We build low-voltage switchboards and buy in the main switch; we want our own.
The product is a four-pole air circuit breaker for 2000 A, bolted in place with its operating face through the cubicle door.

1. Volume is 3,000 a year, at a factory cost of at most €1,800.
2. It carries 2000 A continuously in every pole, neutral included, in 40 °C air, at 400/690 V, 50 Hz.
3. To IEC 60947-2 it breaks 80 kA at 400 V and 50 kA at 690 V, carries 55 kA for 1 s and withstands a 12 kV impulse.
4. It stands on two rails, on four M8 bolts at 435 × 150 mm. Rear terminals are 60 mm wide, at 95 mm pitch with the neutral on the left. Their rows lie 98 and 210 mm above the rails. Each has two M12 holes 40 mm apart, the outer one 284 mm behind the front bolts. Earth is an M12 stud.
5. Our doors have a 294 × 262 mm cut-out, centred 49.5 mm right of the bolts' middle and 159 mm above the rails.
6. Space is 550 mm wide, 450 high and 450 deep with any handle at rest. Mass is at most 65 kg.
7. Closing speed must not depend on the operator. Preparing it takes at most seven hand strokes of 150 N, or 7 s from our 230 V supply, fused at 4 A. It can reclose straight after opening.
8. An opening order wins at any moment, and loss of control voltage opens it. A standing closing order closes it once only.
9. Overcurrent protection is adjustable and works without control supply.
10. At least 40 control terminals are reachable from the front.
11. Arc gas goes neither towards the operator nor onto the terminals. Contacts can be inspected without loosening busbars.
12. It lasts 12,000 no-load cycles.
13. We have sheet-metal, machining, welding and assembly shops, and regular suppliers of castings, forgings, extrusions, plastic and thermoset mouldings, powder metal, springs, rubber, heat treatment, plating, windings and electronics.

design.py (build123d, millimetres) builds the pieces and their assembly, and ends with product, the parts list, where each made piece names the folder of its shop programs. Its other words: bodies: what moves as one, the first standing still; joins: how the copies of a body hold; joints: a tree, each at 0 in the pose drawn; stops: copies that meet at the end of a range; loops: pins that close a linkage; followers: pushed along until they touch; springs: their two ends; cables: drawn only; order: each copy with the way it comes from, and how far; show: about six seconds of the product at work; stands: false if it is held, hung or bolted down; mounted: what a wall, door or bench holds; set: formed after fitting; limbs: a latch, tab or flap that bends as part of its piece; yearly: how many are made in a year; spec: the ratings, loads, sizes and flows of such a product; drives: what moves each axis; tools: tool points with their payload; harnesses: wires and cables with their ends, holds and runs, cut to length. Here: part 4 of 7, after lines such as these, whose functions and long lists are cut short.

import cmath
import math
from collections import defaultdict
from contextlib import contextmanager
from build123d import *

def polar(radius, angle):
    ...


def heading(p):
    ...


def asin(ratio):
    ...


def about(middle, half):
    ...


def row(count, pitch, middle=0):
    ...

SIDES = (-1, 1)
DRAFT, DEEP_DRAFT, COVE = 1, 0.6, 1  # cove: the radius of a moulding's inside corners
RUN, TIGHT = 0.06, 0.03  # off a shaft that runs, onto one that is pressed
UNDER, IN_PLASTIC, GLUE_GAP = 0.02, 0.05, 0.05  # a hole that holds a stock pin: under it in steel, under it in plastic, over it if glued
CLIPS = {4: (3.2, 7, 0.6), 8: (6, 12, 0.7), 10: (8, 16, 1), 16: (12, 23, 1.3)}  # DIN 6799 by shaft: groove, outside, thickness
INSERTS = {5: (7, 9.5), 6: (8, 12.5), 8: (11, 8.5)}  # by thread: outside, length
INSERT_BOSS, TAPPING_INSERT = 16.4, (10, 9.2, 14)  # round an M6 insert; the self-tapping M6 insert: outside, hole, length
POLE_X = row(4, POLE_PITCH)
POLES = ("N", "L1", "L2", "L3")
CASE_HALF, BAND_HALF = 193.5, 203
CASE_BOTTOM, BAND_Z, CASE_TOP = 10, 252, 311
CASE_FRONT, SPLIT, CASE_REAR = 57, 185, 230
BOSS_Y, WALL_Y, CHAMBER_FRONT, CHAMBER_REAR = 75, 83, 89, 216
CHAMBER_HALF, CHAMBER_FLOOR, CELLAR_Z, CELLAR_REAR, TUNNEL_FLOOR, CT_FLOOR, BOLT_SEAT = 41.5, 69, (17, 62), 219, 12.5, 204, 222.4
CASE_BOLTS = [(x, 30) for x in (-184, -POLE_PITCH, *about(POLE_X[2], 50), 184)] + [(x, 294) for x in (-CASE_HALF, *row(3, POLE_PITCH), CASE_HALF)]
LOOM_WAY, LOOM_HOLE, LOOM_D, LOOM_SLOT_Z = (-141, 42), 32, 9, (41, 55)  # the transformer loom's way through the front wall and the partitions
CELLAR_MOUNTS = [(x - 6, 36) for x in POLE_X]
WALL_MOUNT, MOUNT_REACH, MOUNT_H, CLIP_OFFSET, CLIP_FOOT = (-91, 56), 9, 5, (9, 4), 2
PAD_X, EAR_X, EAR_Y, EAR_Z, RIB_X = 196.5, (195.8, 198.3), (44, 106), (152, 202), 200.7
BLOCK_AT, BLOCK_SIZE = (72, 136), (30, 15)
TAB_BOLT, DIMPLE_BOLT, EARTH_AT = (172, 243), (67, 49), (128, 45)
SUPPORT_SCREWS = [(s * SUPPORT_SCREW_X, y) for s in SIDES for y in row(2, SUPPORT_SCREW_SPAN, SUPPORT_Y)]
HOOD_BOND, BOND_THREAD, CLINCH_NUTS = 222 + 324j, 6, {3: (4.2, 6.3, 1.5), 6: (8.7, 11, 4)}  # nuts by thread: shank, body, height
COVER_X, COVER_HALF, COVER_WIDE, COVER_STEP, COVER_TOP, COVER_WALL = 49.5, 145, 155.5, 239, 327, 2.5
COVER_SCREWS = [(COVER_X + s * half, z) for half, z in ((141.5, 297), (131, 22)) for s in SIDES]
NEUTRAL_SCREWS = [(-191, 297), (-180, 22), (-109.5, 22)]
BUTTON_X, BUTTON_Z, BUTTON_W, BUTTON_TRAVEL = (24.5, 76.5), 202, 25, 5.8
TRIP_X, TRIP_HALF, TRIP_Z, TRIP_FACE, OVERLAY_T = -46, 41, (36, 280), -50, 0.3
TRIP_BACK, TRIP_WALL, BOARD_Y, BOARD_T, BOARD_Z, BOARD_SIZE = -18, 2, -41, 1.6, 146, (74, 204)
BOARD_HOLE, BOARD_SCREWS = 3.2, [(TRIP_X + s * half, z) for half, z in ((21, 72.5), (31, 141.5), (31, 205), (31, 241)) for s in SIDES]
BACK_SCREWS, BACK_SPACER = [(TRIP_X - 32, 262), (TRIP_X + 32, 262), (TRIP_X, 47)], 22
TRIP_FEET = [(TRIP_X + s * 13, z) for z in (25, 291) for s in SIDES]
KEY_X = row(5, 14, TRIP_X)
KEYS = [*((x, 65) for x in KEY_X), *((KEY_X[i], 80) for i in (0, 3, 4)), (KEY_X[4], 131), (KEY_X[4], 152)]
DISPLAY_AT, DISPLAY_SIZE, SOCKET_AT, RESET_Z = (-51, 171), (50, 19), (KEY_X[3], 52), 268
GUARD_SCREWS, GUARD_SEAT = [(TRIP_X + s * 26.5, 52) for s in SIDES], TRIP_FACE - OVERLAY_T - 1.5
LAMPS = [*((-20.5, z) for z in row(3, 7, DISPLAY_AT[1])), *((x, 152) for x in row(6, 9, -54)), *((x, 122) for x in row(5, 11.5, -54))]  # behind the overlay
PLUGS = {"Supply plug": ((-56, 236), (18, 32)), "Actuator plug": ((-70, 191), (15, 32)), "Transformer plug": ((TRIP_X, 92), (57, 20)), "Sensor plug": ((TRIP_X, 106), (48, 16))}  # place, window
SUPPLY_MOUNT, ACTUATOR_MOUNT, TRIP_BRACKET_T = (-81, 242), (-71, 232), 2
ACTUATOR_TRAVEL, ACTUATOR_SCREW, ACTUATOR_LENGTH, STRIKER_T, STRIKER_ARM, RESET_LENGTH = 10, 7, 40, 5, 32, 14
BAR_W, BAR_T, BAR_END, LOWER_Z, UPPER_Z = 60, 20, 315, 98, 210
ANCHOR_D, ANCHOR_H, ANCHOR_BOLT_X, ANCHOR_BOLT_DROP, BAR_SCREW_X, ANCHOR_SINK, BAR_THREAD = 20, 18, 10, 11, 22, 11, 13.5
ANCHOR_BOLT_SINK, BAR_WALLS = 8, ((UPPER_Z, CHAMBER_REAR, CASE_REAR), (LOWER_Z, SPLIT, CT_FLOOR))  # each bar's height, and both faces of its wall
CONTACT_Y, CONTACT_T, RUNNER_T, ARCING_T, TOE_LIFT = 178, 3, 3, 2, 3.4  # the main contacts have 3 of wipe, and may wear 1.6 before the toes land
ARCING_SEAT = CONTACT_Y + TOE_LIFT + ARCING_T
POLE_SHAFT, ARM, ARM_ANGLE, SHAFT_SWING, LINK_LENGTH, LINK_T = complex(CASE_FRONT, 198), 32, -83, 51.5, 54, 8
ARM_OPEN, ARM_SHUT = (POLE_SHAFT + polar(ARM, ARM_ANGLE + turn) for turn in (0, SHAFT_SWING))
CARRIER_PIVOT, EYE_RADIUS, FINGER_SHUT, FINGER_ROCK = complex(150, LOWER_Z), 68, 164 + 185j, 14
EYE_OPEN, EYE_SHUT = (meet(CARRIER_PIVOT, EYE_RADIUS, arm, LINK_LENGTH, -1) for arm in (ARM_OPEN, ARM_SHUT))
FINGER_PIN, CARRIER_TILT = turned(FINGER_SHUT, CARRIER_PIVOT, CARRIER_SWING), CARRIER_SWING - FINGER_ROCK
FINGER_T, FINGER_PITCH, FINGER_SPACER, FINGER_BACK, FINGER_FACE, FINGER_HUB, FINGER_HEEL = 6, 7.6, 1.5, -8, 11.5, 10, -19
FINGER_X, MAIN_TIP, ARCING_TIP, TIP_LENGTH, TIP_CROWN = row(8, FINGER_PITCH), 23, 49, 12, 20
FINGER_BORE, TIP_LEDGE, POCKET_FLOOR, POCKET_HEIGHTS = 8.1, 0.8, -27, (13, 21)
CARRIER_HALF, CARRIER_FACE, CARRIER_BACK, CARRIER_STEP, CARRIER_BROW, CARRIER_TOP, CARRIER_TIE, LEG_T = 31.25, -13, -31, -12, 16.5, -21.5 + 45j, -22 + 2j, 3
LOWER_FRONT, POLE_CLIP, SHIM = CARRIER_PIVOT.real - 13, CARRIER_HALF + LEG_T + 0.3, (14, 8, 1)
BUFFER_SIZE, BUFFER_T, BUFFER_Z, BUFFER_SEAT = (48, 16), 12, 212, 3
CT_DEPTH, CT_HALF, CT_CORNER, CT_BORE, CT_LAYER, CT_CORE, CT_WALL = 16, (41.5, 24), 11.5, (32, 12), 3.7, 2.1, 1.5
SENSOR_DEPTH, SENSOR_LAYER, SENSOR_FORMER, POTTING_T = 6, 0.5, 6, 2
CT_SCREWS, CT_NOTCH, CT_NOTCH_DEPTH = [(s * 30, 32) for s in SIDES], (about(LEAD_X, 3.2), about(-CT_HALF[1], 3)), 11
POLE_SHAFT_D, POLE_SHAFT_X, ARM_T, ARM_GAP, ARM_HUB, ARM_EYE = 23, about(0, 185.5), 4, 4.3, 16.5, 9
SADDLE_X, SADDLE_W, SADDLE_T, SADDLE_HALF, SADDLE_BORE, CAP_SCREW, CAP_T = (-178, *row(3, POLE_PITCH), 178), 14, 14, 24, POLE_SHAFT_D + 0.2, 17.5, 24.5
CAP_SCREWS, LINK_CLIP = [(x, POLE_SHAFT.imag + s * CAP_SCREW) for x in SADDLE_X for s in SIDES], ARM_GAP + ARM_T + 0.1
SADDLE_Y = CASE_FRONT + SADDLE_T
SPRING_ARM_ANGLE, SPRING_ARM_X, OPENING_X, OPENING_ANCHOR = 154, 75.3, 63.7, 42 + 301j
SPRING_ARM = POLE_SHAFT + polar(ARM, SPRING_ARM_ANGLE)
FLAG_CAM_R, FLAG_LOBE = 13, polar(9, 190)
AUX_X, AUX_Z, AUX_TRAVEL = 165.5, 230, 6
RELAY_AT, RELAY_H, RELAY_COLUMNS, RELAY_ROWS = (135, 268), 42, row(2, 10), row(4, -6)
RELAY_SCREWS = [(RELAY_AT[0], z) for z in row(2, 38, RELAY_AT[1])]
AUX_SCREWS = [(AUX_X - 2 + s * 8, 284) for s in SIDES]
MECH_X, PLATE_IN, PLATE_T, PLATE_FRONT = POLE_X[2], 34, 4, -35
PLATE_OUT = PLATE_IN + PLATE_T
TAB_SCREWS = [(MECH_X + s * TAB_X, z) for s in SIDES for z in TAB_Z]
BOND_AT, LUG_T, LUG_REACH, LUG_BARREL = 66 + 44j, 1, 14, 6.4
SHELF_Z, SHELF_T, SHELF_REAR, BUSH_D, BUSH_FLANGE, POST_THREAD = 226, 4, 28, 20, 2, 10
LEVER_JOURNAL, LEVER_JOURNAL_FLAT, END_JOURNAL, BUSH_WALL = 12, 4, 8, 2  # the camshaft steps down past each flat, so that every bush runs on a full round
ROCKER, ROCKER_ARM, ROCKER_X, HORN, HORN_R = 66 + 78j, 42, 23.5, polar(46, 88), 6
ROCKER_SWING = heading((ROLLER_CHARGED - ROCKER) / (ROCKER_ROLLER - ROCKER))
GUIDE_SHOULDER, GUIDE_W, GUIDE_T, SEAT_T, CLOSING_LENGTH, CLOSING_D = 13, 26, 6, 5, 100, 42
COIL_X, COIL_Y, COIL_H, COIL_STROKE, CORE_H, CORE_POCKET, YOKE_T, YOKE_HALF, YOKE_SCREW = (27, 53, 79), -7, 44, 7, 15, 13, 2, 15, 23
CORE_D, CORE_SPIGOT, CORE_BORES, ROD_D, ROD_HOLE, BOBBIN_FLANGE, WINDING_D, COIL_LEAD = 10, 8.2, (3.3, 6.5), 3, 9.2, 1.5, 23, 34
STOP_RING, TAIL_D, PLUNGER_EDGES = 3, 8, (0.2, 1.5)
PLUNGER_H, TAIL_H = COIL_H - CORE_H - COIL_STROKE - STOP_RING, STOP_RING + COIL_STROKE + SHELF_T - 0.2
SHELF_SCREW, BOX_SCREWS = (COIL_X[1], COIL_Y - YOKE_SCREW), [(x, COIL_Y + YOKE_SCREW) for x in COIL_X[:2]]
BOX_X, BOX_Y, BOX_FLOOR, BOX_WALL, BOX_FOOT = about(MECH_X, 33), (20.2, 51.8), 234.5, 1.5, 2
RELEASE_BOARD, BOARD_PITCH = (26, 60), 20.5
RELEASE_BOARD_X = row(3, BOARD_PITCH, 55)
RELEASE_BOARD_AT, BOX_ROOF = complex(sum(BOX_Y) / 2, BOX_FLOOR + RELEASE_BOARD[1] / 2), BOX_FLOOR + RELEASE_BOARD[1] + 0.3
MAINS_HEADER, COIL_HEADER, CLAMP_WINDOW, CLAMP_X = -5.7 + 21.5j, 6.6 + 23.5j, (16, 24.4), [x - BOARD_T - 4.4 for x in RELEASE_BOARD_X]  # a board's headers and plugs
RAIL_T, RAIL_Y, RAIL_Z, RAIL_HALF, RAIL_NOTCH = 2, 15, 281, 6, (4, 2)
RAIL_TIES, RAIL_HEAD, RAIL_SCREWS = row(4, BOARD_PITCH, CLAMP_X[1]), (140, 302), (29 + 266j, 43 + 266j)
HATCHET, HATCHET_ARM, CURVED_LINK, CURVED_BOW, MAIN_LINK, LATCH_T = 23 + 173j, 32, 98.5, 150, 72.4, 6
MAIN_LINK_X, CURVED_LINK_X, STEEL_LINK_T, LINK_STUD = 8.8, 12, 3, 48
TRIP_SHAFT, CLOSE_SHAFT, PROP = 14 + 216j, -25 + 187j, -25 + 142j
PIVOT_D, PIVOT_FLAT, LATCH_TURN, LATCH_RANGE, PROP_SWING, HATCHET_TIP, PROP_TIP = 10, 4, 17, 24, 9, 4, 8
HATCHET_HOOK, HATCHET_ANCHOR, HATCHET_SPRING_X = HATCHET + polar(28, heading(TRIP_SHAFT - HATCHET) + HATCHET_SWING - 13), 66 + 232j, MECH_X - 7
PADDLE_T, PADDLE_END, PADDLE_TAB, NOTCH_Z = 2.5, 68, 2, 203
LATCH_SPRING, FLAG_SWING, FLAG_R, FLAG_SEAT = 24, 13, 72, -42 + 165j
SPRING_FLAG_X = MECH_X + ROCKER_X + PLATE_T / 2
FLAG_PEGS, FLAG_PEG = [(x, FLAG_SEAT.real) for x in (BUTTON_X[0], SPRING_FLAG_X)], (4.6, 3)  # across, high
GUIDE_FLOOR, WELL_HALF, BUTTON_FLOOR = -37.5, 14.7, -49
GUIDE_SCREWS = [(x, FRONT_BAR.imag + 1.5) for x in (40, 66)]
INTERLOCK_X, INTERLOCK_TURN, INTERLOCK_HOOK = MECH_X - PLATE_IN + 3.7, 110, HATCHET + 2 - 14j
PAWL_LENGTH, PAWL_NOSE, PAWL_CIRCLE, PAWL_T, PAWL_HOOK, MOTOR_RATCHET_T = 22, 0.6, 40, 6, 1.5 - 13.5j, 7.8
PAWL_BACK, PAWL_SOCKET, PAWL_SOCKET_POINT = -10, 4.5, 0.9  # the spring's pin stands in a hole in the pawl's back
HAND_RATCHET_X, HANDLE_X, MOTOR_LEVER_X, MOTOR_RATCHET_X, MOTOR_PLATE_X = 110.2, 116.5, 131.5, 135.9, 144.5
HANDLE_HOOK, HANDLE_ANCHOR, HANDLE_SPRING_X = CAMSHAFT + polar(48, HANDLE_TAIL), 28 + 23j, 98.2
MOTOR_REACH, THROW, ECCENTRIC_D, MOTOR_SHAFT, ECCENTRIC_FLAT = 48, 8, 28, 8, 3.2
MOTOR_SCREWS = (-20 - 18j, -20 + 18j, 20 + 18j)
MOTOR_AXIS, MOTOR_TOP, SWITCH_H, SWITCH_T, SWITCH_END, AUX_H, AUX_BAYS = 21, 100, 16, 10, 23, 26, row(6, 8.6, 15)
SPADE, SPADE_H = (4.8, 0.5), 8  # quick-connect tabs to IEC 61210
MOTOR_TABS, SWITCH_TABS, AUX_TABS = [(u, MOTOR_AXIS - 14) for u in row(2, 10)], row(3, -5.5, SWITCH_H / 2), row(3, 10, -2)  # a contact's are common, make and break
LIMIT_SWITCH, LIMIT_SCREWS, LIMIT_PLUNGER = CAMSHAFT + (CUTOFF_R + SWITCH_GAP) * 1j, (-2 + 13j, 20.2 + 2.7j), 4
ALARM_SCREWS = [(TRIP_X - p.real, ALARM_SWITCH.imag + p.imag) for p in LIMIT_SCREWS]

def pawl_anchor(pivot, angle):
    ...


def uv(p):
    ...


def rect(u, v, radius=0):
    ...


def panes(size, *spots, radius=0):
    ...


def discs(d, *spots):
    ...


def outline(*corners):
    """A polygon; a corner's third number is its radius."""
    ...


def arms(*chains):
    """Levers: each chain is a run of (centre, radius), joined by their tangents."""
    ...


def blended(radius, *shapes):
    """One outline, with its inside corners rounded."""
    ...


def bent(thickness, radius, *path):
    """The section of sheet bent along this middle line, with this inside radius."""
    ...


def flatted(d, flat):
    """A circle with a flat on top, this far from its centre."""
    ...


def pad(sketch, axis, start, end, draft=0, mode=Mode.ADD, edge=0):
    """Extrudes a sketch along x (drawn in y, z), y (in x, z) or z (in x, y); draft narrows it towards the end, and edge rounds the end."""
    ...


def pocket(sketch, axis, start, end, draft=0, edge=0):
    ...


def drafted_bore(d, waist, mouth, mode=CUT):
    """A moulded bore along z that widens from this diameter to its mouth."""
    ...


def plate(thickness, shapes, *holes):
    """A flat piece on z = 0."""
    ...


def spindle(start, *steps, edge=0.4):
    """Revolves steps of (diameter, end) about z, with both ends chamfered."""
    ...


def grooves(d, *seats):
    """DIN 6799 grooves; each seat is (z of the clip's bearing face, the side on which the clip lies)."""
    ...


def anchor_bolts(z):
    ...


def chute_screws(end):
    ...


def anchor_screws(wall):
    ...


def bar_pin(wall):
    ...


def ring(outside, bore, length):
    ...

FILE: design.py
def make_button_guide():
    """. The flags' springs sit on pegs under its wells."""
    wells = [(x, BUTTON_Z) for x in BUTTON_X]
    with BuildPart() as guide:
        pad(rect((BUTTON_X[0] - WELL_HALF, BUTTON_X[1] + WELL_HALF), (BUTTON_Z - WELL_HALF, SHELF_Z)), "y", PLATE_FRONT, GUIDE_FLOOR)
        pad(panes((2 * WELL_HALF, 2 * WELL_HALF), *wells), "y", GUIDE_FLOOR, TRIP_FACE, DEEP_DRAFT)
        pad(discs(FLAG_PEG[0], *FLAG_PEGS), "z", BUTTON_Z - WELL_HALF + 0.2, BUTTON_Z - WELL_HALF - FLAG_PEG[1], 20)
        pocket(panes((BUTTON_W + 0.6, BUTTON_W + 0.6), *wells), "y", TRIP_FACE, GUIDE_FLOOR, DEEP_DRAFT)
        pocket(discs(4.2, *wells), "y", PLATE_FRONT, GUIDE_FLOOR)
        pocket(discs(4.5, *GUIDE_SCREWS), "y", PLATE_FRONT, GUIDE_FLOOR)
    return guide.part


def flag(face_x, web_x, hub_x, feeler):
    """A curved face on a web, about the hatchet's shaft; its foot rests on the prop's sleeve, and its spring on a tang."""
    foot, tang = PROP + 6.5j, [FLAG_SEAT + p for p in (1.8, complex(0.7, FLAG_PEG[1]), complex(-0.7, FLAG_PEG[1]), -1.8)]
    web = [HATCHET + 5j, -30 + 167j, FLAG_SEAT + 6, *tang, FLAG_SEAT - 5.5, -45 + 153j, -30 + 158j, foot - 3, foot + 3, -18 + 162j, HATCHET - 5j]
    with BuildPart() as part:
        pad(outline(*(p - HATCHET for p in web)) + feeler, "z", *about(web_x, 1.5))
        for face_end, hub_end in zip(about(face_x, BUTTON_W / 2 + 1), hub_x):
            pad((discs(2 * FLAG_R) - discs(2 * FLAG_R - 4)) & outline(0j, polar(90, 183.5), polar(90, 210)), "z", web_x, face_end, DEEP_DRAFT)
            pad(discs(14.5), "z", web_x, hub_end, DEEP_DRAFT)
            drafted_bore(PIVOT_D + 0.15, web_x, hub_end)
    return part.part


def make_contact_flag():
    under = (POLE_SHAFT + FLAG_LOBE - HATCHET).imag - FLAG_CAM_R - 0.1
    return flag(BUTTON_X[0], BUTTON_X[0], (INTERLOCK_X + STEEL_LINK_T / 2 + 0.2, MECH_X - LATCH_T / 2 - 0.2), outline((0, -5), (42, under - 5), (42, under), (12, under), (0, 5)))


def make_spring_flag():
    horn = ROCKER + HORN * polar(1, ROCKER_SWING) - HATCHET
    way = polar(1, heading(horn) - asin((HORN_R + 3) / abs(horn)) + FLAG_SWING)
    leg = outline(*(p * way for p in (-6j, 66 - 2j, 66 + 3j, 3j)))
    return flag(BUTTON_X[1], SPRING_FLAG_X, (MECH_X + LATCH_T / 2 + 0.2, MECH_X + PLATE_IN - 0.2), leg)


# ---- Releases ----

def make_coil_yoke():
    low, high = YOKE_T / 2, COIL_H + YOKE_T / 2
    with BuildPart() as yoke:
        pad(bent(YOKE_T, YOKE_T, (-28, low), (-YOKE_HALF, low), (-YOKE_HALF, high), (YOKE_HALF, high), (YOKE_HALF, low), (28, low)), "x", -12, 12)
        pocket(discs(4.5, *((0, s * YOKE_SCREW) for s in SIDES)), "z", 0, YOKE_T)
        pocket(discs(CORE_SPIGOT), "z", COIL_H, COIL_H + YOKE_T)
        pocket(discs(8, (0, COIL_LEAD)), "y", 0, YOKE_SCREW)
    return yoke.part


def make_coil_bobbin():
    half = outline((0, 0), (11.8, 0), (11.8, BOBBIN_FLANGE - 0.1), (6.5, BOBBIN_FLANGE), (6.5, COIL_H - BOBBIN_FLANGE), (11.8, COIL_H - BOBBIN_FLANGE + 0.1), (11.8, COIL_H), (0, COIL_H))
    with BuildPart() as bobbin:
        revolve((Plane.XZ * half).faces(), Axis.Z)
        for mouth in (0, COIL_H):
            drafted_bore(CORE_D + 0.2, COIL_H / 2, mouth)
    return bobbin.part


def make_coil_winding():
    return ring(WINDING_D, 13, COIL_H - 2 * BOBBIN_FLANGE)


def make_coil_core():
    """Its spigot is knurled."""
    with BuildPart() as core:
        spindle(-SHELF_T, (CORE_SPIGOT + 2 * TIGHT, 0), (CORE_D, CORE_H), edge=0.2)
        pocket(discs(CORE_BORES[0]), "z", -SHELF_T, CORE_H)
        pocket(discs(CORE_BORES[1]), "z", CORE_H - CORE_POCKET, CORE_H)
    return core.part


def make_coil_plunger():
    """Its tail takes the flux across to the yoke or the shelf, in whose hole it stays through the stroke."""
    with BuildPart() as plunger:
        spindle(0, (CORE_D, PLUNGER_H), (TAIL_D, PLUNGER_H + TAIL_H), edge=PLUNGER_EDGES)
        pocket(discs(ROD_D - UNDER), "z", 0, ROD_HOLE)
        pocket(discs(ROD_D - 0.2), "z", 0, ROD_HOLE + 1)
    return plunger.part


def make_stop_ring():
    """Brass, so that the plunger's shoulder doesn't cling to its stop."""
    return ring(CORE_D - 0.2, TAIL_D - TIGHT, STOP_RING)


def make_release_board():
    return plate(BOARD_T, [rect(*(about(0, size / 2) for size in RELEASE_BOARD), 1)])


def box_rim():
    """Its two feet lie under the screws of two yokes."""
    return blended(1.5, rect(BOX_X, BOX_Y, 2.5), *(rect(about(x, 6), (y - 5, BOX_Y[1] - 5), 3) for x, y in BOX_SCREWS))


def board_slots(face, way, length):
    """A pair of ribs holds the edge of each board."""
    ribs = [(x - BOARD_T / 2 + s * (BOARD_T / 2 + 0.7), RELEASE_BOARD_AT.real) for x in RELEASE_BOARD_X for s in SIDES]
    pad(panes((1.2, length), *ribs), "z", face, face + 2.5 * way, DRAFT)


def make_board_base():
    yoke = SHELF_Z + SHELF_T + YOKE_T
    with BuildPart() as base:
        pad(box_rim(), "z", BOX_FLOOR - BOX_FOOT, BOX_FLOOR)
        pad(discs(9, *BOX_SCREWS), "z", yoke, BOX_FLOOR)
        pocket(discs(4.5, *BOX_SCREWS), "z", yoke, BOX_FLOOR)
        board_slots(BOX_FLOOR, 1, RELEASE_BOARD[0] - 4)
    return base.part


def box_room():
    return rect(*((low + BOX_WALL, high - BOX_WALL) for low, high in (BOX_X, BOX_Y)), 1.5)


def make_board_cap():
    """Each board's two plugs are wired outside, and go in through a window in its roof."""
    windows = [(x, RELEASE_BOARD_AT.real) for x in CLAMP_X]
    with BuildPart() as cap:
        pad(box_rim(), "z", BOX_FLOOR, BOX_FLOOR + BOX_FOOT)
        pad(rect(BOX_X, BOX_Y, 2.5), "z", BOX_FLOOR + BOX_FOOT, BOX_ROOF + BOX_WALL, DRAFT, edge=BOX_WALL)
        pocket(box_room(), "z", BOX_FLOOR, BOX_ROOF, DRAFT, COVE / 2)
        pocket(discs(4.5, *BOX_SCREWS), "z", BOX_FLOOR, BOX_FLOOR + BOX_FOOT)
        board_slots(BOX_ROOF, -1, RELEASE_BOARD[0] + 1.5)
        pocket(panes(CLAMP_WINDOW, *windows, radius=COVE / 2), "z", BOX_ROOF - 3, BOX_ROOF + BOX_WALL, DRAFT)
    return cap.part


def make_loom_rail():
    """Its ear lies on the right plate. The mechanism's loom is tied along its left arm, the control loom to its head; each tie lies in a pair of notches."""
    (low, high), (head_x, head_z), ear_z = about(RAIL_Z, RAIL_HALF), RAIL_HEAD, about(RAIL_SCREWS[0].imag, RAIL_HALF)
    ear, web, left, root, knee = MECH_X + PLATE_OUT + RAIL_T / 2, RAIL_Y + RAIL_T / 2, RAIL_TIES[0] - RAIL_HALF, 94, 108
    (chin, crown), right, neck = about(head_z, RAIL_HALF + 2), head_x + RAIL_HALF, knee + 20
    shape = outline((left, low, 2), (root, low, 1), (root, ear_z[0]), (knee, ear_z[0], 2), (knee, low, 2), (neck, chin, 2), (right, chin, 2), (right, crown, 2),
                    (neck, crown, 2), (knee - 4, high, 2), (left, high, 2))
    width, depth = RAIL_NOTCH
    notches = panes((width, 2 * depth), *((x, z) for x in RAIL_TIES for z in (low, high)), radius=0.5)
    notches += panes((2 * depth, width), *((x, head_z) for x in about(head_x, RAIL_HALF)), radius=0.5)
    with BuildPart() as rail:
        pad(shape, "y", RAIL_Y, RAIL_Y + RAIL_T)
        pad(bent(RAIL_T, RAIL_T, (root, web), (ear, web), (ear, RAIL_SCREWS[1].real + 6)), "z", *ear_z)
        pocket(notches, "y", RAIL_Y, RAIL_Y + RAIL_T)
        pocket(discs(3.4, *RAIL_SCREWS), "x", *about(ear, RAIL_T / 2))
    return rail.part


# ---- Trip unit ----

def panel_openings():
    return [discs(5.4, *KEYS), panes((DISPLAY_SIZE[0] + 0.4, DISPLAY_SIZE[1] + 0.4), DISPLAY_AT), panes((9.4, 9.4), SOCKET_AT)]


def make_trip_case():
    inside = TRIP_FACE + TRIP_WALL
    with BuildPart() as case:
        pad(rect(about(TRIP_X, TRIP_HALF), TRIP_Z, 3), "y", TRIP_BACK, TRIP_FACE, DRAFT)
        pocket(rect(about(TRIP_X, TRIP_HALF - TRIP_WALL), (TRIP_Z[0] + TRIP_WALL, TRIP_Z[1] - TRIP_WALL), 2), "y", TRIP_BACK, inside, DRAFT, COVE)
        for spots, end in ((BOARD_SCREWS, BOARD_Y), (BACK_SCREWS, TRIP_BACK - BACK_SPACER), (GUARD_SCREWS, BOARD_Y - 1)):
            pad(discs(6, *spots), "y", inside, end, DEEP_DRAFT)
            pocket(discs(2.5, *spots), "y", end, inside, DEEP_DRAFT)
        # A well leads each lamp's light to the overlay
        pad(discs(5.4, *LAMPS), "y", inside, BOARD_Y - 2, DRAFT)
        pocket(discs(3, *LAMPS), "y", BOARD_Y - 2, TRIP_FACE, DRAFT)
        for opening in (*panel_openings(), discs(6.4, (TRIP_X, RESET_Z)), discs(2.4, *GUARD_SCREWS)):
            pocket(opening, "y", TRIP_FACE, inside)
    return case.part


def make_trip_overlay():
    """Its print is translucent over each lamp."""
    return plate(OVERLAY_T, [rect(about(TRIP_X, 39.5), (44, 258), 1)], *panel_openings(), discs(3.4, *GUARD_SCREWS))


def make_key_guard():
    """A clear plate with a cell over each setting key."""
    back = TRIP_FACE - OVERLAY_T
    with BuildPart() as guard:
        pad(rect(about(TRIP_X, 35.5), (45.5, 73), 2), "y", back, GUARD_SEAT)
        pad(rect(about(TRIP_X, 35.5), (58, 73), 2), "y", GUARD_SEAT, back - 4, DRAFT)
        pocket(panes((12.5, 12), *((x, 65.5) for x in KEY_X)), "y", back, back - 2.5)
        pocket(panes((10, 10), SOCKET_AT) + discs(3.4, *GUARD_SCREWS), "y", back, GUARD_SEAT)
        pad(rect((-57.5, -55.5), (47.5, 57)), "y", GUARD_SEAT, back - 7, DRAFT)
    return guard.part


def make_trip_board():
    """. Its top, with display and keys, looks to the front."""
    here = complex(TRIP_X, BOARD_Z)
    return plate(BOARD_T, [rect(*(about(0, size / 2) for size in BOARD_SIZE), 2)], discs(BOARD_HOLE, *(complex(*p) - here for p in BOARD_SCREWS)), rect((-5, 5), about(BACK_SCREWS[2][1] - BOARD_Z - 2, 7), 2))


def make_trip_bracket():
    """. It is the unit's back, and stands it off the casing; the plugs go in through its windows, which leave room for two fingertips."""
    half = TRIP_BRACKET_T / 2
    back, foot, low, high = TRIP_BACK + half, BOSS_Y - half, TRIP_Z[0] - half, TRIP_Z[1] + half
    with BuildPart() as bracket:
        pad(bent(TRIP_BRACKET_T, TRIP_BRACKET_T, (foot, 19), (foot, low), (back, low), (back, high), (foot, high), (foot, 297)), "x", *about(TRIP_X, 21))
        pad(rect(about(TRIP_X, TRIP_HALF), (low + 4, high - 4), 2), "y", *about(back, half))
        pad(rect((ALARM_SCREWS[1][0] - 5, TRIP_X), about(ALARM_SCREWS[1][1], 7), 2), "z", *about(high, half))
        pocket(discs(2.3, *ALARM_SCREWS), "z", *about(high, half))
        pocket(discs(5.5, *TRIP_FEET), "y", *about(foot, half))
        pocket(discs(3.4, *BACK_SCREWS, *((TRIP_X + s * ACTUATOR_SCREW, RESET_Z) for s in SIDES)), "y", *about(back, half))
        pocket(discs(5, (TRIP_X, RESET_Z)) + discs(2.8, SUPPLY_MOUNT, ACTUATOR_MOUNT), "y", *about(back, half))
        for spot, window in PLUGS.values():
            pocket(panes(window, spot, radius=1), "y", *about(back, half))
    return bracket.part


def make_reset_button():
    with BuildPart() as button:
        pad(discs(6), "z", 0, RESET_LENGTH, DEEP_DRAFT)
        fillet(button.edges().group_by(Axis.Z)[-1], 1)
        pocket(discs(3 + GLUE_GAP), "z", 0, RESET_LENGTH - 2)
        drafted_bore(3 + GLUE_GAP, 5, 0)
    return button.part


# ---- Coil springs: wire, outside, active coils, free length, fitted length, ends ----

SPRINGS = {
    "Closing spring": (7, CLOSING_D, 7.5, 117, CLOSING_LENGTH, "closed"),
    "Contact spring": (1, 6, 10, 21, FINGER_BACK - POCKET_FLOOR, "closed"),
    "Opening spring": (1.8, 12, 30, 71, abs(OPENING_ANCHOR - SPRING_ARM) - 8, "hooks"),
    "Hatchet spring": (0.8, 6, 40, 42, abs(HATCHET_ANCHOR - HATCHET_HOOK) - 4, "hooks"),
    "Handle spring": (0.9, 9, 28, 38, abs(HANDLE_ANCHOR - HANDLE_HOOK) - 5, "hooks"),
    "Latch spring": (0.5, 5, 22, 19, LATCH_SPRING, "hooks"),
    "Prop spring": (0.63, 5, 18, 18.5, LATCH_SPRING, "hooks"),
    "Paddle spring": (0.5, 6.5, 9, 26, SHELF_Z - PADDLE_T - NOTCH_Z, "closed"),
    "Button spring": (0.6, 10, 4, 17, GUIDE_FLOOR - BUTTON_FLOOR, "closed"),
    "Flag spring": (0.35, 5.8, 12, 28, BUTTON_Z - WELL_HALF - FLAG_SEAT.imag, "closed"),
    "Plunger spring": (0.4, 6, 10, 25, CORE_POCKET + COIL_STROKE, "closed"),
    "Undervoltage spring": (0.8, 6.3, 11, 25.5, CORE_POCKET, "closed"),
}


def coil_spring(name):
    wire, outside, _, _, fitted, _ = SPRINGS[name]
    return ring(outside, outside - 2 * wire, fitted)


def make_closing_spring():
    return coil_spring("Closing spring")


def make_contact_spring():
    return coil_spring("Contact spring")


def make_opening_spring():
    return coil_spring("Opening spring")


def make_hatchet_spring():
    return coil_spring("Hatchet spring")


def make_handle_spring():
    return coil_spring("Handle spring")


def make_latch_spring():
    return coil_spring("Latch spring")


def make_prop_spring():
    return coil_spring("Prop spring")


def make_paddle_spring():
    return coil_spring("Paddle spring")


def make_button_spring():
    return coil_spring("Button spring")


def make_flag_spring():
    return coil_spring("Flag spring")


def make_plunger_spring():
    return coil_spring("Plunger spring")


def make_undervoltage_spring():
    return coil_spring("Undervoltage spring")


# ---- Bought parts ----

CAP_HEADS = {3: (5.5, 3, 2.5), 4: (7, 4, 3), 5: (8.5, 5, 4), 6: (10, 6, 5), 8: (13, 8, 6)}  # across, high, key
BUTTON_HEADS = {4: (7.6, 2.2, 2.5), 5: (9.5, 2.75, 3), 6: (10.5, 3.3, 4), 8: (14, 4.4, 5)}
PAN_HEADS = {2.9: (5.5, 2.4), 3: (5.6, 2.4), 3.5: (6.6, 2.9), 4: (8, 3.1), 5: (9.5, 3.7), 6: (12, 4.6)}
HEXAGONS = {8: (13, 5.3, 6.8), 12: (18, 7.5, 10.8)}  # across flats, head, nut
WASHERS = {6: (12, 6.4, 1.6), 8: (16, 8.4, 1.6), 10: (20, 10.5, 2), 12: (24, 13, 2.5)}
LOCK_WASHERS = {4: (7.6, 4.1, 0.9), 5: (9.2, 5.1, 1.2), 6: (9.9, 6.1, 1.6), 8: (14.8, 8.2, 2), 12: (21, 12.2, 2.5)}


def hexagon(flats):
    with BuildSketch(mode=Mode.PRIVATE) as sketch:
        RegularPolygon(flats / 2, 6, major_radius=False)
    return sketch.sketch


def hex_head(flats, height):
    spindle(0, (flats * 1.16, height), edge=flats * 0.09)
    pad(hexagon(flats), "z", 0, height, mode=Mode.INTERSECT)


def cross_recess(d, top):
    pocket(panes((d, d / 4)) + panes((d / 4, d)), "z", top, top - d * 0.4)


def cap_screw(d, length):
    head, height, key = CAP_HEADS[d]
    with BuildPart() as screw:
        spindle(-length, (d, 0), (head, height))
        pocket(hexagon(key), "z", height, height * 0.45)
    return screw.part


def domed(d, length, head, height):
    half = outline((0, -length), (d * 0.4, -length), (d / 2, d * 0.1 - length), (d / 2, 0), (head / 2, 0), (head / 2, height, height * 0.7), (0, height))
    revolve((Plane.XZ * half).faces(), Axis.Z)


def button_screw(d, length):
    head, height, key = BUTTON_HEADS[d]
    with BuildPart() as screw:
        domed(d, length, head, height)
        pocket(hexagon(key), "z", height, height * 0.4)
    return screw.part


def pan_screw(d, length):
    with BuildPart() as screw:
        domed(d, length, *PAN_HEADS[d])
        cross_recess(d, PAN_HEADS[d][1])
    return screw.part


def countersunk_screw():
    with BuildPart() as screw:
        revolve((Plane.XZ * outline((0, -13), (1.45, -11), (1.45, -1.35), (2.8, 0), (0, 0))).faces(), Axis.Z)
        cross_recess(2.9, 0)
    return screw.part


def hex_bolt(d, length):
    with BuildPart() as bolt:
        hex_head(*HEXAGONS[d][:2])
        spindle(-length, (d, 1), edge=0.6)
    return bolt.part


def nut(d):
    flats, _, height = HEXAGONS[d]
    with BuildPart() as part:
        hex_head(flats, height)
        pocket(discs(d), "z", 0, height)
    return part.part


def clip(d):
    root, outside, thickness = CLIPS[d]
    return plate(thickness, [discs(outside)], discs(root), rect((0, outside), about(0, root * 0.42)))


def insert(d):
    with BuildPart() as part:
        pad(discs(INSERTS[d][0]) - discs(d), "z", -INSERTS[d][1], 0)
    return part.part


def tapping_insert():
    outside, _, length = TAPPING_INSERT
    with BuildPart() as part:
        spindle(-length, (outside, 0), edge=(0.8, 0.2))
        pocket(discs(6), "z", -length, 0)
    return part.part


def clinch_nut(d):
    shank, body, height = CLINCH_NUTS[d]
    with BuildPart() as part:
        spindle(-0.9, (shank, 0), (body, height), edge=0.1)
        pocket(discs(d), "z", -1, height)
    return part.part


def ring_lug(d):
    """It lies on z = 0; the wire leaves its barrel along x."""
    with BuildPart() as lug:
        pad(arms([(0j, 0.9 * d), (d + LUG_REACH - 8 + 0j, 3)]), "z", 0, LUG_T)
        pad(discs(LUG_BARREL, (0, LUG_BARREL / 2)), "x", d + LUG_REACH - 9, d + LUG_REACH)
        pocket(discs(d + 0.4), "z", 0, LUG_T)
    return lug.part


def grommet(hole, bore, wall):
    with BuildPart() as part:
        spindle(-1.5, (hole + 3, 0), (hole, wall), (hole + 3, wall + 1.5), edge=0.8)
        pocket(discs(bore), "z", -1.5, wall + 1.5)
    return part.part


def dowel(d, length):
    with BuildPart() as pin:
        spindle(0, (d, length), edge=d / 10)
    return pin.part


def threaded_stud(d, length):
    with BuildPart() as part:
        spindle(-length, (d, 0), edge=d / 10)
    return part.part


def spring_pin(d, length):
    with BuildPart() as pin:
        spindle(0, (d, length), edge=d / 10)
        pocket(discs(d * 0.7), "z", 0, length)
    return pin.part


def neck(d, length):
    """From a neck pin's foot to the middle of its neck."""
    return length - d * 2 / 3


def neck_pin(d, length):
    """DIN 1469: a spring's hook lies in the neck."""
    start, end = about(neck(d, length), d / 6)
    with BuildPart() as pin:
        spindle(0, (d, start), (d * 0.6, end), (d, length), edge=d / 10)
    return pin.part


def clip_pin(d, length):
    """DIN 1469 B: a clip's groove at one end, whose bearing face is z = 0."""
    end = CLIPS[d][2] + 1.5
    with BuildPart() as pin:
        spindle(end - length, (d, end), edge=d / 10)
        grooves(d, (0, 1))
    return pin.part


def hexagon_spacer(flats, length, male, female):
    """male and female: each thread's diameter and length."""
    with BuildPart() as spacer:
        pad(hexagon(flats), "z", 0, length)
        pad(discs(male[0]), "z", -male[1], 0)
        pocket(discs(female[0]), "z", length - female[1], length)
    return spacer.part


def flanged_bush(bore):
    outside = bore + 2 * BUSH_WALL
    with BuildPart() as bush:
        spindle(-PLATE_T, (outside, 0), (outside + 4, BUSH_FLANGE), edge=0.2)
        pocket(discs(bore), "z", -PLATE_T, BUSH_FLANGE)
    return bush.part


def gearmotor():
    """Its face is z = 0; the motor stands on the gear case."""
    with BuildPart() as case:
        pad(rect((-27, 27), (-25, 25), 6), "z", 0, 39, edge=1.5)
        for d, start, end in ((41, 18, 31), (39, 31, MOTOR_TOP - 18), (41, MOTOR_TOP - 18, MOTOR_TOP), (18, MOTOR_TOP, MOTOR_TOP + 6)):
            pad(discs(d, (0, MOTOR_AXIS)), "y", start, end)
        pad(discs(10, (MOTOR_TOP - 9, MOTOR_AXIS)), "x", -24, 24)  # the brushes' caps
        pad(panes(SPADE, *MOTOR_TABS), "y", MOTOR_TOP, MOTOR_TOP + SPADE_H)
        pocket(discs(24) - discs(20) + discs(6, *((s * 21, t * 19) for s in SIDES for t in SIDES)), "z", 39, 37)
        pad(discs(13.9), "z", -3, 0)
        pocket(discs(8.1), "z", -3, 20)
        pocket(discs(5, *MOTOR_SCREWS), "z", 0, 10)
    return case.part


def gearmotor_shaft():
    seat = MOTOR_LEVER_X - MOTOR_PLATE_X - PLATE_T
    with BuildPart() as shaft:
        pad(flatted(MOTOR_SHAFT, ECCENTRIC_FLAT), "z", seat - 2.5, seat + PLATE_T)
        pad(discs(MOTOR_SHAFT), "z", seat + PLATE_T, 19.9)
        grooves(MOTOR_SHAFT, (seat - 0.1, -1))
    return shaft.part


def limit_switch():
    with BuildPart() as switch:
        pad(rect((-5, SWITCH_END), (0, SWITCH_H), 1.5), "z", 0, SWITCH_T)
        pad(panes(SPADE[::-1], *((v, SWITCH_T / 2) for v in SWITCH_TABS)), "x", SWITCH_END, SWITCH_END + SPADE_H)
        pocket(discs(3.1, *LIMIT_SCREWS), "z", 0, SWITCH_T)
        pocket(discs(4.1, (0, SWITCH_T / 2)), "y", 0, 7.1)
    return switch.part


def switch_plunger(d, length):
    with BuildPart() as plunger:
        spindle(0, (d, length), edge=d / 5)
    return plunger.part


def auxiliary_switch():
    """The mouth of its plunger is the origin. It is low enough for the receptacles to go on under the casing's rim."""
    rear = BOSS_Y - SPRING_ARM.real
    with BuildPart() as switch:
        pad(rect((-18, 14), (-12, rear), 2), "z", 0, AUX_H + 5)
        pad(rect((-18, 14), (rear - 4, rear)), "z", AUX_H, 61)
        pocket(panes((32, 7.4), *((-2, y) for y in AUX_BAYS)), "z", AUX_H, AUX_H + 5)
        pocket(panes((2, 7.4), *((x, y) for x in (-18, 14) for y in AUX_BAYS)), "z", 8, AUX_H)
        pad(panes(SPADE, *((x, y) for x in AUX_TABS for y in AUX_BAYS)), "z", AUX_H, AUX_H + SPADE_H)
        pocket(discs(8.1), "z", 0, 20)
        pocket(discs(5.5, *((x - AUX_X, z - AUX_Z) for x, z in AUX_SCREWS)), "y", rear - 4, rear)
    return switch.part


def relay():
    """Its flange lies on z = 0. From the top, its tabs are break, make, common and coil."""
    with BuildPart() as part:
        pad(rect((-8, 8), (-23, 23), 3), "z", 0, CLIP_FOOT)
        pad(rect(about(0, 10.75), (-14, 14), 1), "z", 0, RELAY_H - 6)
        pad(panes(SPADE, *((x, y) for x in RELAY_COLUMNS for y in RELAY_ROWS)), "z", RELAY_H - 6, RELAY_H)
        pocket(discs(3.8, *((0, z - RELAY_AT[1]) for _, z in RELAY_SCREWS)), "z", 0, CLIP_FOOT)
    return part.part


def actuator():
    with BuildPart() as body:
        pad(rect((-11, 11), (-8, 7), 2), "y", 0, ACTUATOR_LENGTH)
        pocket(discs(3.1), "y", 0, ACTUATOR_LENGTH)
        pocket(discs(3, -ACTUATOR_SCREW, ACTUATOR_SCREW), "y", 0, 7)
    return body.part


def actuator_plunger():
    """It springs forward on a trip; its striker hooks behind the paddle's horn, and lets go of the alarm's switch."""
    toe, heel, low = TRIP_SHAFT.real + 4.1 - TRIP_BACK - TRIP_BRACKET_T, ACTUATOR_LENGTH + ACTUATOR_TRAVEL, TRIP_SHAFT.imag + STRIKER_ARM - RESET_Z
    with BuildPart() as plunger:
        pad(discs(3), "y", -34, heel)
        pad(outline((heel, 10), (heel, low + STRIKER_T), (toe, low + STRIKER_T), (toe, low), (heel + STRIKER_T, low), (heel + STRIKER_T, 10)), "x", -2, 2)
    return plunger.part


def key_switch():
    with BuildPart() as key:
        pad(panes((6, 6)), "z", 0, 3.5)
        spindle(3, (5, 10))
    return key.part


def display():
    with BuildPart() as digits:
        pad(panes(DISPLAY_SIZE), "z", 0, 9)
        for x in row(4, 12.5):
            pocket(panes((5, 1.2), *((x, v) for v in row(3, 6.4))) + panes((1.2, 4.8), *((x + s * 3.3, t * 3.2) for s in SIDES for t in SIDES)), "z", 9, 8.4)
    return digits.part


def cable_clip():
    """A P-clip; its screw is the z axis, and the wires run along y."""
    reach, height = CLIP_OFFSET
    with BuildPart() as part:
        pad(discs(2 * height, CLIP_OFFSET) + rect((-4.5, reach), (0, CLIP_FOOT)), "y", -4.5, 4.5)
        pocket(discs(2 * height - 2, CLIP_OFFSET), "y", -4.5, 4.5)
        pocket(discs(3.8), "z", 0, CLIP_FOOT)
    return part.part

def tie_mount():
    """Its screw is the z axis; the wires run along x, over the bridge that the tie passes under."""
    with BuildPart() as mount:
        pad(rect((-4.5, MOUNT_REACH + 4.5), about(0, 4.5), 2), "z", 0, CLIP_FOOT)
        pad(rect(about(MOUNT_REACH, 4), about(0, 2.5), 0.5), "z", CLIP_FOOT, MOUNT_H)
        pocket(rect(about(MOUNT_REACH, 2.5), (CLIP_FOOT, MOUNT_H - 1.2)), "y", -4.5, 4.5)
        pocket(discs(3.8), "z", 0, CLIP_FOOT)
    return mount.part


def test_socket():
    with BuildPart() as socket:
        pad(panes((9, 9)), "z", 0, 9)
        pocket(discs(6) - discs(2), "z", 9, 2)
    return socket.part


# ---- Where each copy sits, in the order of assembly ----

RIGHT, LEFT, REAR, FRONT, UP, DOWN = (1, 0, 0), (-1, 0, 0), (0, 1, 0), (0, -1, 0), (0, 0, 1), (0, 0, -1)
places, bodies, joins, springs, steps = defaultdict(list), defaultdict(list, frame=[]), [], [], [[]]
stages = {}  # the copies after which wires are laid or plugged


def xyz(x, p):
    return (x, *uv(p))


def aim(at, way, across=None):
    """Puts a piece's z along way, and its x along across."""
    return Plane(at, x_dir=across or (REAR if way[0] else RIGHT), z_dir=way).location


def side(x, p=0j, angle=0, s=1):
    """Puts a piece into the side view."""
    return aim(xyz(x, p), (s, 0, 0), xyz(0, polar(1, angle)))


def facing(y, spots, way=FRONT):
    return [aim((x, y, z), way) for x, z in spots]


def standing(z, spots, way=UP):
    return [aim((x, y, z), way) for x, y in spots]


def place(piece, spots, body="frame"):
    spots = spots if isinstance(spots, list) else [spots]
    names = [f"{piece}-{len(places[piece]) + i + 1}" for i in range(len(spots))]
    places[piece] += spots
    bodies[body] += names
    return names


def step(names, way=None, travel=0, **how):
    steps[-1].append({"put": names, **({"from": way, "travel": travel} if way else {}), **how})


def put(piece, spots, way=None, travel=40, body="frame", join=None, **how):
    """Places copies of a piece as the next step, and gives the name of the first."""
    names = place(piece, spots, body)
    step(names, way, travel, **how)
    joins.extend([name, *join] for name in names if join)
    return names[0]


@contextmanager
def group(name, way=None, travel=0, **how):
    steps.append([])
    yield
    inner = steps.pop()
    steps[-1].append({"group": name, "steps": inner})
    step(["@" + name], way, travel, **how)


def put_springs(piece, first, second, ends, way, travel=30):
    """ends: (x, the point on the first body, the point on the second)."""
    names = place(piece, [aim(xyz(x, a), xyz(0, b - a), xyz(0, 1j * (b - a))) for x, a, b in ends], first)
    step(names, way, travel)
    springs.extend({"copy": name, "from": [first, xyz(x, a)], "to": [second, xyz(x, b)]} for name, (x, a, b) in zip(names, ends))


def between(x, a, radius_a, b, radius_b):
    """The ends of a spring that is hooked over two pins."""
    way = (b - a) / abs(b - a)
    return x, a + radius_a * way, b - radius_b * way


def put_clips(d, x, seat, p, angle, body, sides=SIDES, travel=None):
    """Pushes clips onto a pin from this direction of the side view."""
    root, _, thickness = CLIPS[d]
    put(f"Clip {root}", [side(x + s * seat - thickness * (s < 0), p, angle + 180) for s in sides], xyz(0, polar(1, angle)), travel or 2 * root, body)


def put_locked(screw, d, spots, way, travel):
    """Screws on spring washers."""
    put(f"Lock washer M{d}", spots, way, travel)
    return put(screw, [spot * Pos(0, 0, LOCK_WASHERS[d][2]) for spot in spots], way, travel)


def put_inserts(thread, spots, way, casing):
    put(f"Insert M{thread}", spots, way, 20, join=(casing, "press"))


def put_holders(piece, spots, way, screw="Tapping screw 3.5x9.5"):
    """Clips or tie mounts, each with its screw; gives the name of the last screw."""
    for spot in spots:
        put(piece, spot, way, 20)
        last = put(screw, spot * Pos(0, 0, CLIP_FOOT), way, 30)
    return last


def put_bond(spot, way, screw):
    put("Ring lug M6", spot, way, 20)
    put_locked(screw, BOND_THREAD, [spot * Pos(0, 0, LUG_T)], way, 30)


def put_pawl(name, carrier, lever, face, s, seat):
    """A pawl on the lever's face at x, on side s, with its stud and spring."""
    pivot, angle = seat
    anchor, way = pawl_anchor(*seat), (s, 0, 0)
    put("Neck pin 3x10", side(face - s * PLATE_T, anchor, s=s), way, 15, carrier, (lever, "press"))
    with group(name, way, 15):
        at = side(face + s * 0.2 - PAWL_T * (s < 0), pivot, angle)
        pawl = put("Pawl", at, body=name)
        put("Neck pin 3x10", at * aim((PAWL_HOOK.real, PAWL_BACK + PAWL_SOCKET, PAWL_T / 2), FRONT), xyz(0, polar(1, angle - 90)), 10, name, (pawl, "press"))
    put("Pawl stud", side(face, pivot, s=s), way, 15, carrier, (lever, "stake"))
    put_springs("Latch spring", name, carrier, [between(face + s * (neck(3, 10) - PLATE_T), pivot + PAWL_HOOK * polar(1, angle), 1.5, anchor, 1.5)], way, 15)


def bolt_anchor(bar, x, wall, z, pin, sunk):
    under = z - BAR_T / 2 - ANCHOR_H
    put("Anchor block", Pos(x, wall, z - BAR_T / 2), DOWN)
    put(pin, Pos(x, bar_pin(wall)[1], under + sunk), DOWN, 50, join=(bar, "press"))
    put_locked("Cap screw M6x20", 6, standing(under + ANCHOR_SINK, [(x + dx, y) for dx, y in anchor_screws(wall)], DOWN), DOWN, 40)


def build_pole(pole, x):
    carrier, fingers, link = (f"{part} {pole}" for part in ("carrier", "fingers", "link"))
    tilt = polar(1, CARRIER_TILT)
    tie = FINGER_PIN + CARRIER_TIE * tilt
    with group(f"fixed contact {pole}", FRONT, 140):
        bar = put("Upper bar", Pos(x, 0, UPPER_Z))
        put("Fixed contact", facing(CONTACT_Y + CONTACT_T, [(x, FINGER_SHUT.imag + MAIN_TIP)]), FRONT, 10, join=(bar, "solder"))  # silver braze
        with group(f"runner {pole}", UP, 40):
            runner = put("Arc runner", Pos(x, 0, UPPER_Z + BAR_T / 2))
            put("Arcing contact", facing(ARCING_SEAT, [(x, UPPER_Z + BAR_T / 2 + 12.5)]), FRONT, 10, join=(runner, "solder"))  # silver braze
        bolt_anchor(bar, x, CHAMBER_REAR, UPPER_Z, "Spring pin 4x40", 1.5)
        put_locked("Button screw M6x12", 6, standing(UPPER_Z + BAR_T / 2 + RUNNER_T, [(x + dx, y) for dx, y in anchor_screws(CHAMBER_REAR)]), UP, 90)
    with group(f"moving contact {pole}", FRONT, 150):
        # Tips, fingers, ropes and the bare bar are brazed up in a jig, the ropes' ends compacted first. The bar is then plated; only after that does anything else join them
        bar = put("Lower bar", Pos(x, 0, LOWER_Z))
        with group(fingers, UP, 40):
            at = [side(x + dx - FINGER_T / 2, FINGER_PIN, CARRIER_TILT) for dx in FINGER_X]
            blades = place("Finger", at, fingers)
            step(blades)
            tips = place("Contact tip", at, fingers)
            step(tips, xyz(0, tilt), 20)
            joins.extend([tip, blade, "solder"] for tip, blade in zip(tips, blades))  # silver braze
        put("Finger spacer", [side(at - FINGER_SPACER / 2, FINGER_PIN, CARRIER_TILT) for at in row(len(FINGER_X) + 1, FINGER_PITCH, x)], xyz(0, -tilt), 30, carrier)
        put("Pole pin", side(x, FINGER_PIN), RIGHT, 80, carrier)
        with group(carrier, xyz(0, -tilt), 40):
            put("Carrier", side(x, FINGER_PIN, CARRIER_TILT), body=carrier)
            seats = [(x + dx, *(FINGER_PIN + complex(u, v) * tilt for u in (POCKET_FLOOR, FINGER_BACK))) for dx in FINGER_X for v in POCKET_HEIGHTS]
            put_springs("Contact spring", carrier, fingers, seats, xyz(0, tilt))
            put("Pole link", side(x - LINK_T / 2, ARM_OPEN, heading(EYE_OPEN - ARM_OPEN)), FRONT, 40, link)
            put("Pole pin", [side(x, p) for p in (EYE_OPEN, tie)], RIGHT, 80, carrier)
        for s in SIDES:
            put("Carrier leg", side(x + s * CARRIER_HALF - LEG_T * (s < 0), FINGER_PIN, CARRIER_TILT), (s, 0, 0), 15, carrier)
        for p in (FINGER_PIN, EYE_OPEN, tie):
            put_clips(8, x, POLE_CLIP, p, -90, carrier)
        put("Shim 8", [side(x + s * BAR_W / 2, CARRIER_PIVOT, s=s) for s in SIDES], FRONT, 30)
        put("Pole pin", side(x, CARRIER_PIVOT), RIGHT, 80)
        put_clips(8, x, POLE_CLIP, CARRIER_PIVOT, -90, "frame")
        bolt_anchor(bar, x, SPLIT, LOWER_Z, "Spring pin 4x24", 2)


def build_casing():
    rear = put("Rear casing", Pos())
    put_inserts(5, standing(CASE_TOP, chute_screws(1)), UP, rear)
    put_holders("Tie mount", [aim((x, CELLAR_REAR, z), FRONT, LEFT) for x, z in CELLAR_MOUNTS], FRONT)
    for pole, x in zip(POLES, POLE_X):
        build_pole(pole, x)
    for z, _, wall in BAR_WALLS:
        face, spots = wall - ANCHOR_BOLT_SINK, anchor_bolts(z)
        put("Washer M8", facing(face, spots, REAR), REAR, 125)
        put("Lock washer M8", facing(face + WASHERS[8][2], spots, REAR), REAR, 125)
        put("Button screw M8x30", facing(face + WASHERS[8][2] + LOCK_WASHERS[8][2], spots, REAR), REAR, 150)
    sensor = CASE_REAR - POTTING_T
    for pole, x in zip(POLES, POLE_X):
        with group(f"transformer {pole}", REAR, 115):
            case = put("CT case", Pos(x, CASE_REAR, LOWER_Z))
            for winding, core, face, layer in (("CT winding", "CT core", sensor - SENSOR_DEPTH, CT_LAYER), ("Sensor winding", "Sensor former", sensor, SENSOR_LAYER)):
                with group(f"{winding} {pole}", REAR, 40):
                    put(core, facing(face - layer, [(x, LOWER_Z)]))
                    below = put(winding, facing(face, [(x, LOWER_Z)]), join=(case if face < sensor else below, "glue"), in_place="wound")
            put("CT potting", facing(CASE_REAR, [(x, LOWER_Z)]), join=(case, "glue"), in_place="poured")
            put("CT cover", Pos(x, CASE_REAR, LOWER_Z), REAR, join=(case, "glue"))
    stages["transformers"] = put("Tapping screw 3.5x13", facing(CASE_REAR + COVER_WALL, [(x + dx, LOWER_Z + dz) for x in POLE_X for dx, dz in CT_SCREWS], REAR), REAR, 100)
    with group("front casing", FRONT, 150):
        front = put("Front casing", Pos())
        put_inserts(5, facing(CASE_FRONT, COVER_SCREWS + NEUTRAL_SCREWS) + facing(BOSS_Y, TRIP_FEET + AUX_SCREWS), FRONT, front)
        put_inserts(5, standing(CASE_TOP, chute_screws(-1) + SUPPORT_SCREWS), UP, front)
        put_inserts(6, facing(WALL_Y, TAB_SCREWS), FRONT, front)
        put("Tapping insert M6", facing(SADDLE_Y, CAP_SCREWS), FRONT, 30)
        put_holders("Tie mount", facing(BOSS_Y, [WALL_MOUNT]), FRONT)
        put("Buffer", facing(CHAMBER_FRONT, [(x, BUFFER_Z) for x in POLE_X], REAR), REAR, 110, join=(front, "glue"))
        put_inserts(6, facing(SPLIT, CASE_BOLTS, REAR), REAR, front)
        for s in SIDES:
            put_inserts(8, [side(s * PAD_X, p, s=s) for p in (TAB_BOLT, DIMPLE_BOLT)], (s, 0, 0), front)
            put_inserts(5, side(s * CASE_HALF, BLOCK_AT, s=s), (s, 0, 0), front)
    put("Washer M6", facing(BOLT_SEAT, CASE_BOLTS, REAR), REAR, 100)
    put("Cap screw M6x50", facing(BOLT_SEAT + WASHERS[6][2], CASE_BOLTS, REAR), REAR, 150)
    stages["casing"] = put("Grommet 32", facing(WALL_Y, [LOOM_WAY], REAR), FRONT, 30)


def build_pole_shaft():
    body, bearings = "pole shaft", [Pos(xyz(x, POLE_SHAFT)) for x in SADDLE_X]
    put("Shaft saddle", bearings, FRONT, 50)
    # The arms are MIG welded on their outer sides in a jig; the shaft is then pressed straight within 0.1, before the eyes are reamed
    with group(body, FRONT, 60):
        shaft = put("Pole shaft", side(0, POLE_SHAFT), body=body)
        threaded = [(x + s * (ARM_GAP + ARM_T / 2), "Pole arm", heading(ARM_OPEN - POLE_SHAFT)) for x in POLE_X for s in SIDES]
        threaded += [(x, "Pole arm", SPRING_ARM_ANGLE) for x in (*about(MECH_X, SPRING_ARM_X), AUX_X)] + [(INTERLOCK_X, "Flag cam", INTERLOCK_TURN), (BUTTON_X[0], "Flag cam", 0)]
        for x, piece, angle in sorted(threaded):
            put(piece, side(x - ARM_T / 2, POLE_SHAFT, angle), RIGHT, POLE_SHAFT_X[1] + 10 - x, body, (shaft, "weld"))
        for s, arm in zip(SIDES, ("Pole arm-5", "Pole arm-8")):
            put("Neck pin 8x20", side(MECH_X + s * (OPENING_X + neck(8, 20)), SPRING_ARM, s=-s), (-s, 0, 0), 10, body, (arm, "press"))
    put("Shaft cap", bearings, FRONT, 50)
    put_locked("Cap screw M6x50", 6, facing(CASE_FRONT - CAP_T, CAP_SCREWS), FRONT, 60)
    for x in POLE_X:
        if x != MECH_X:
            put("Link pin", side(x, ARM_OPEN), body=body, path=[(-20, 0, 0), (0, 0, -15), (0, -60, 0)])
            put_clips(8, x, LINK_CLIP, ARM_OPEN, 180, body)
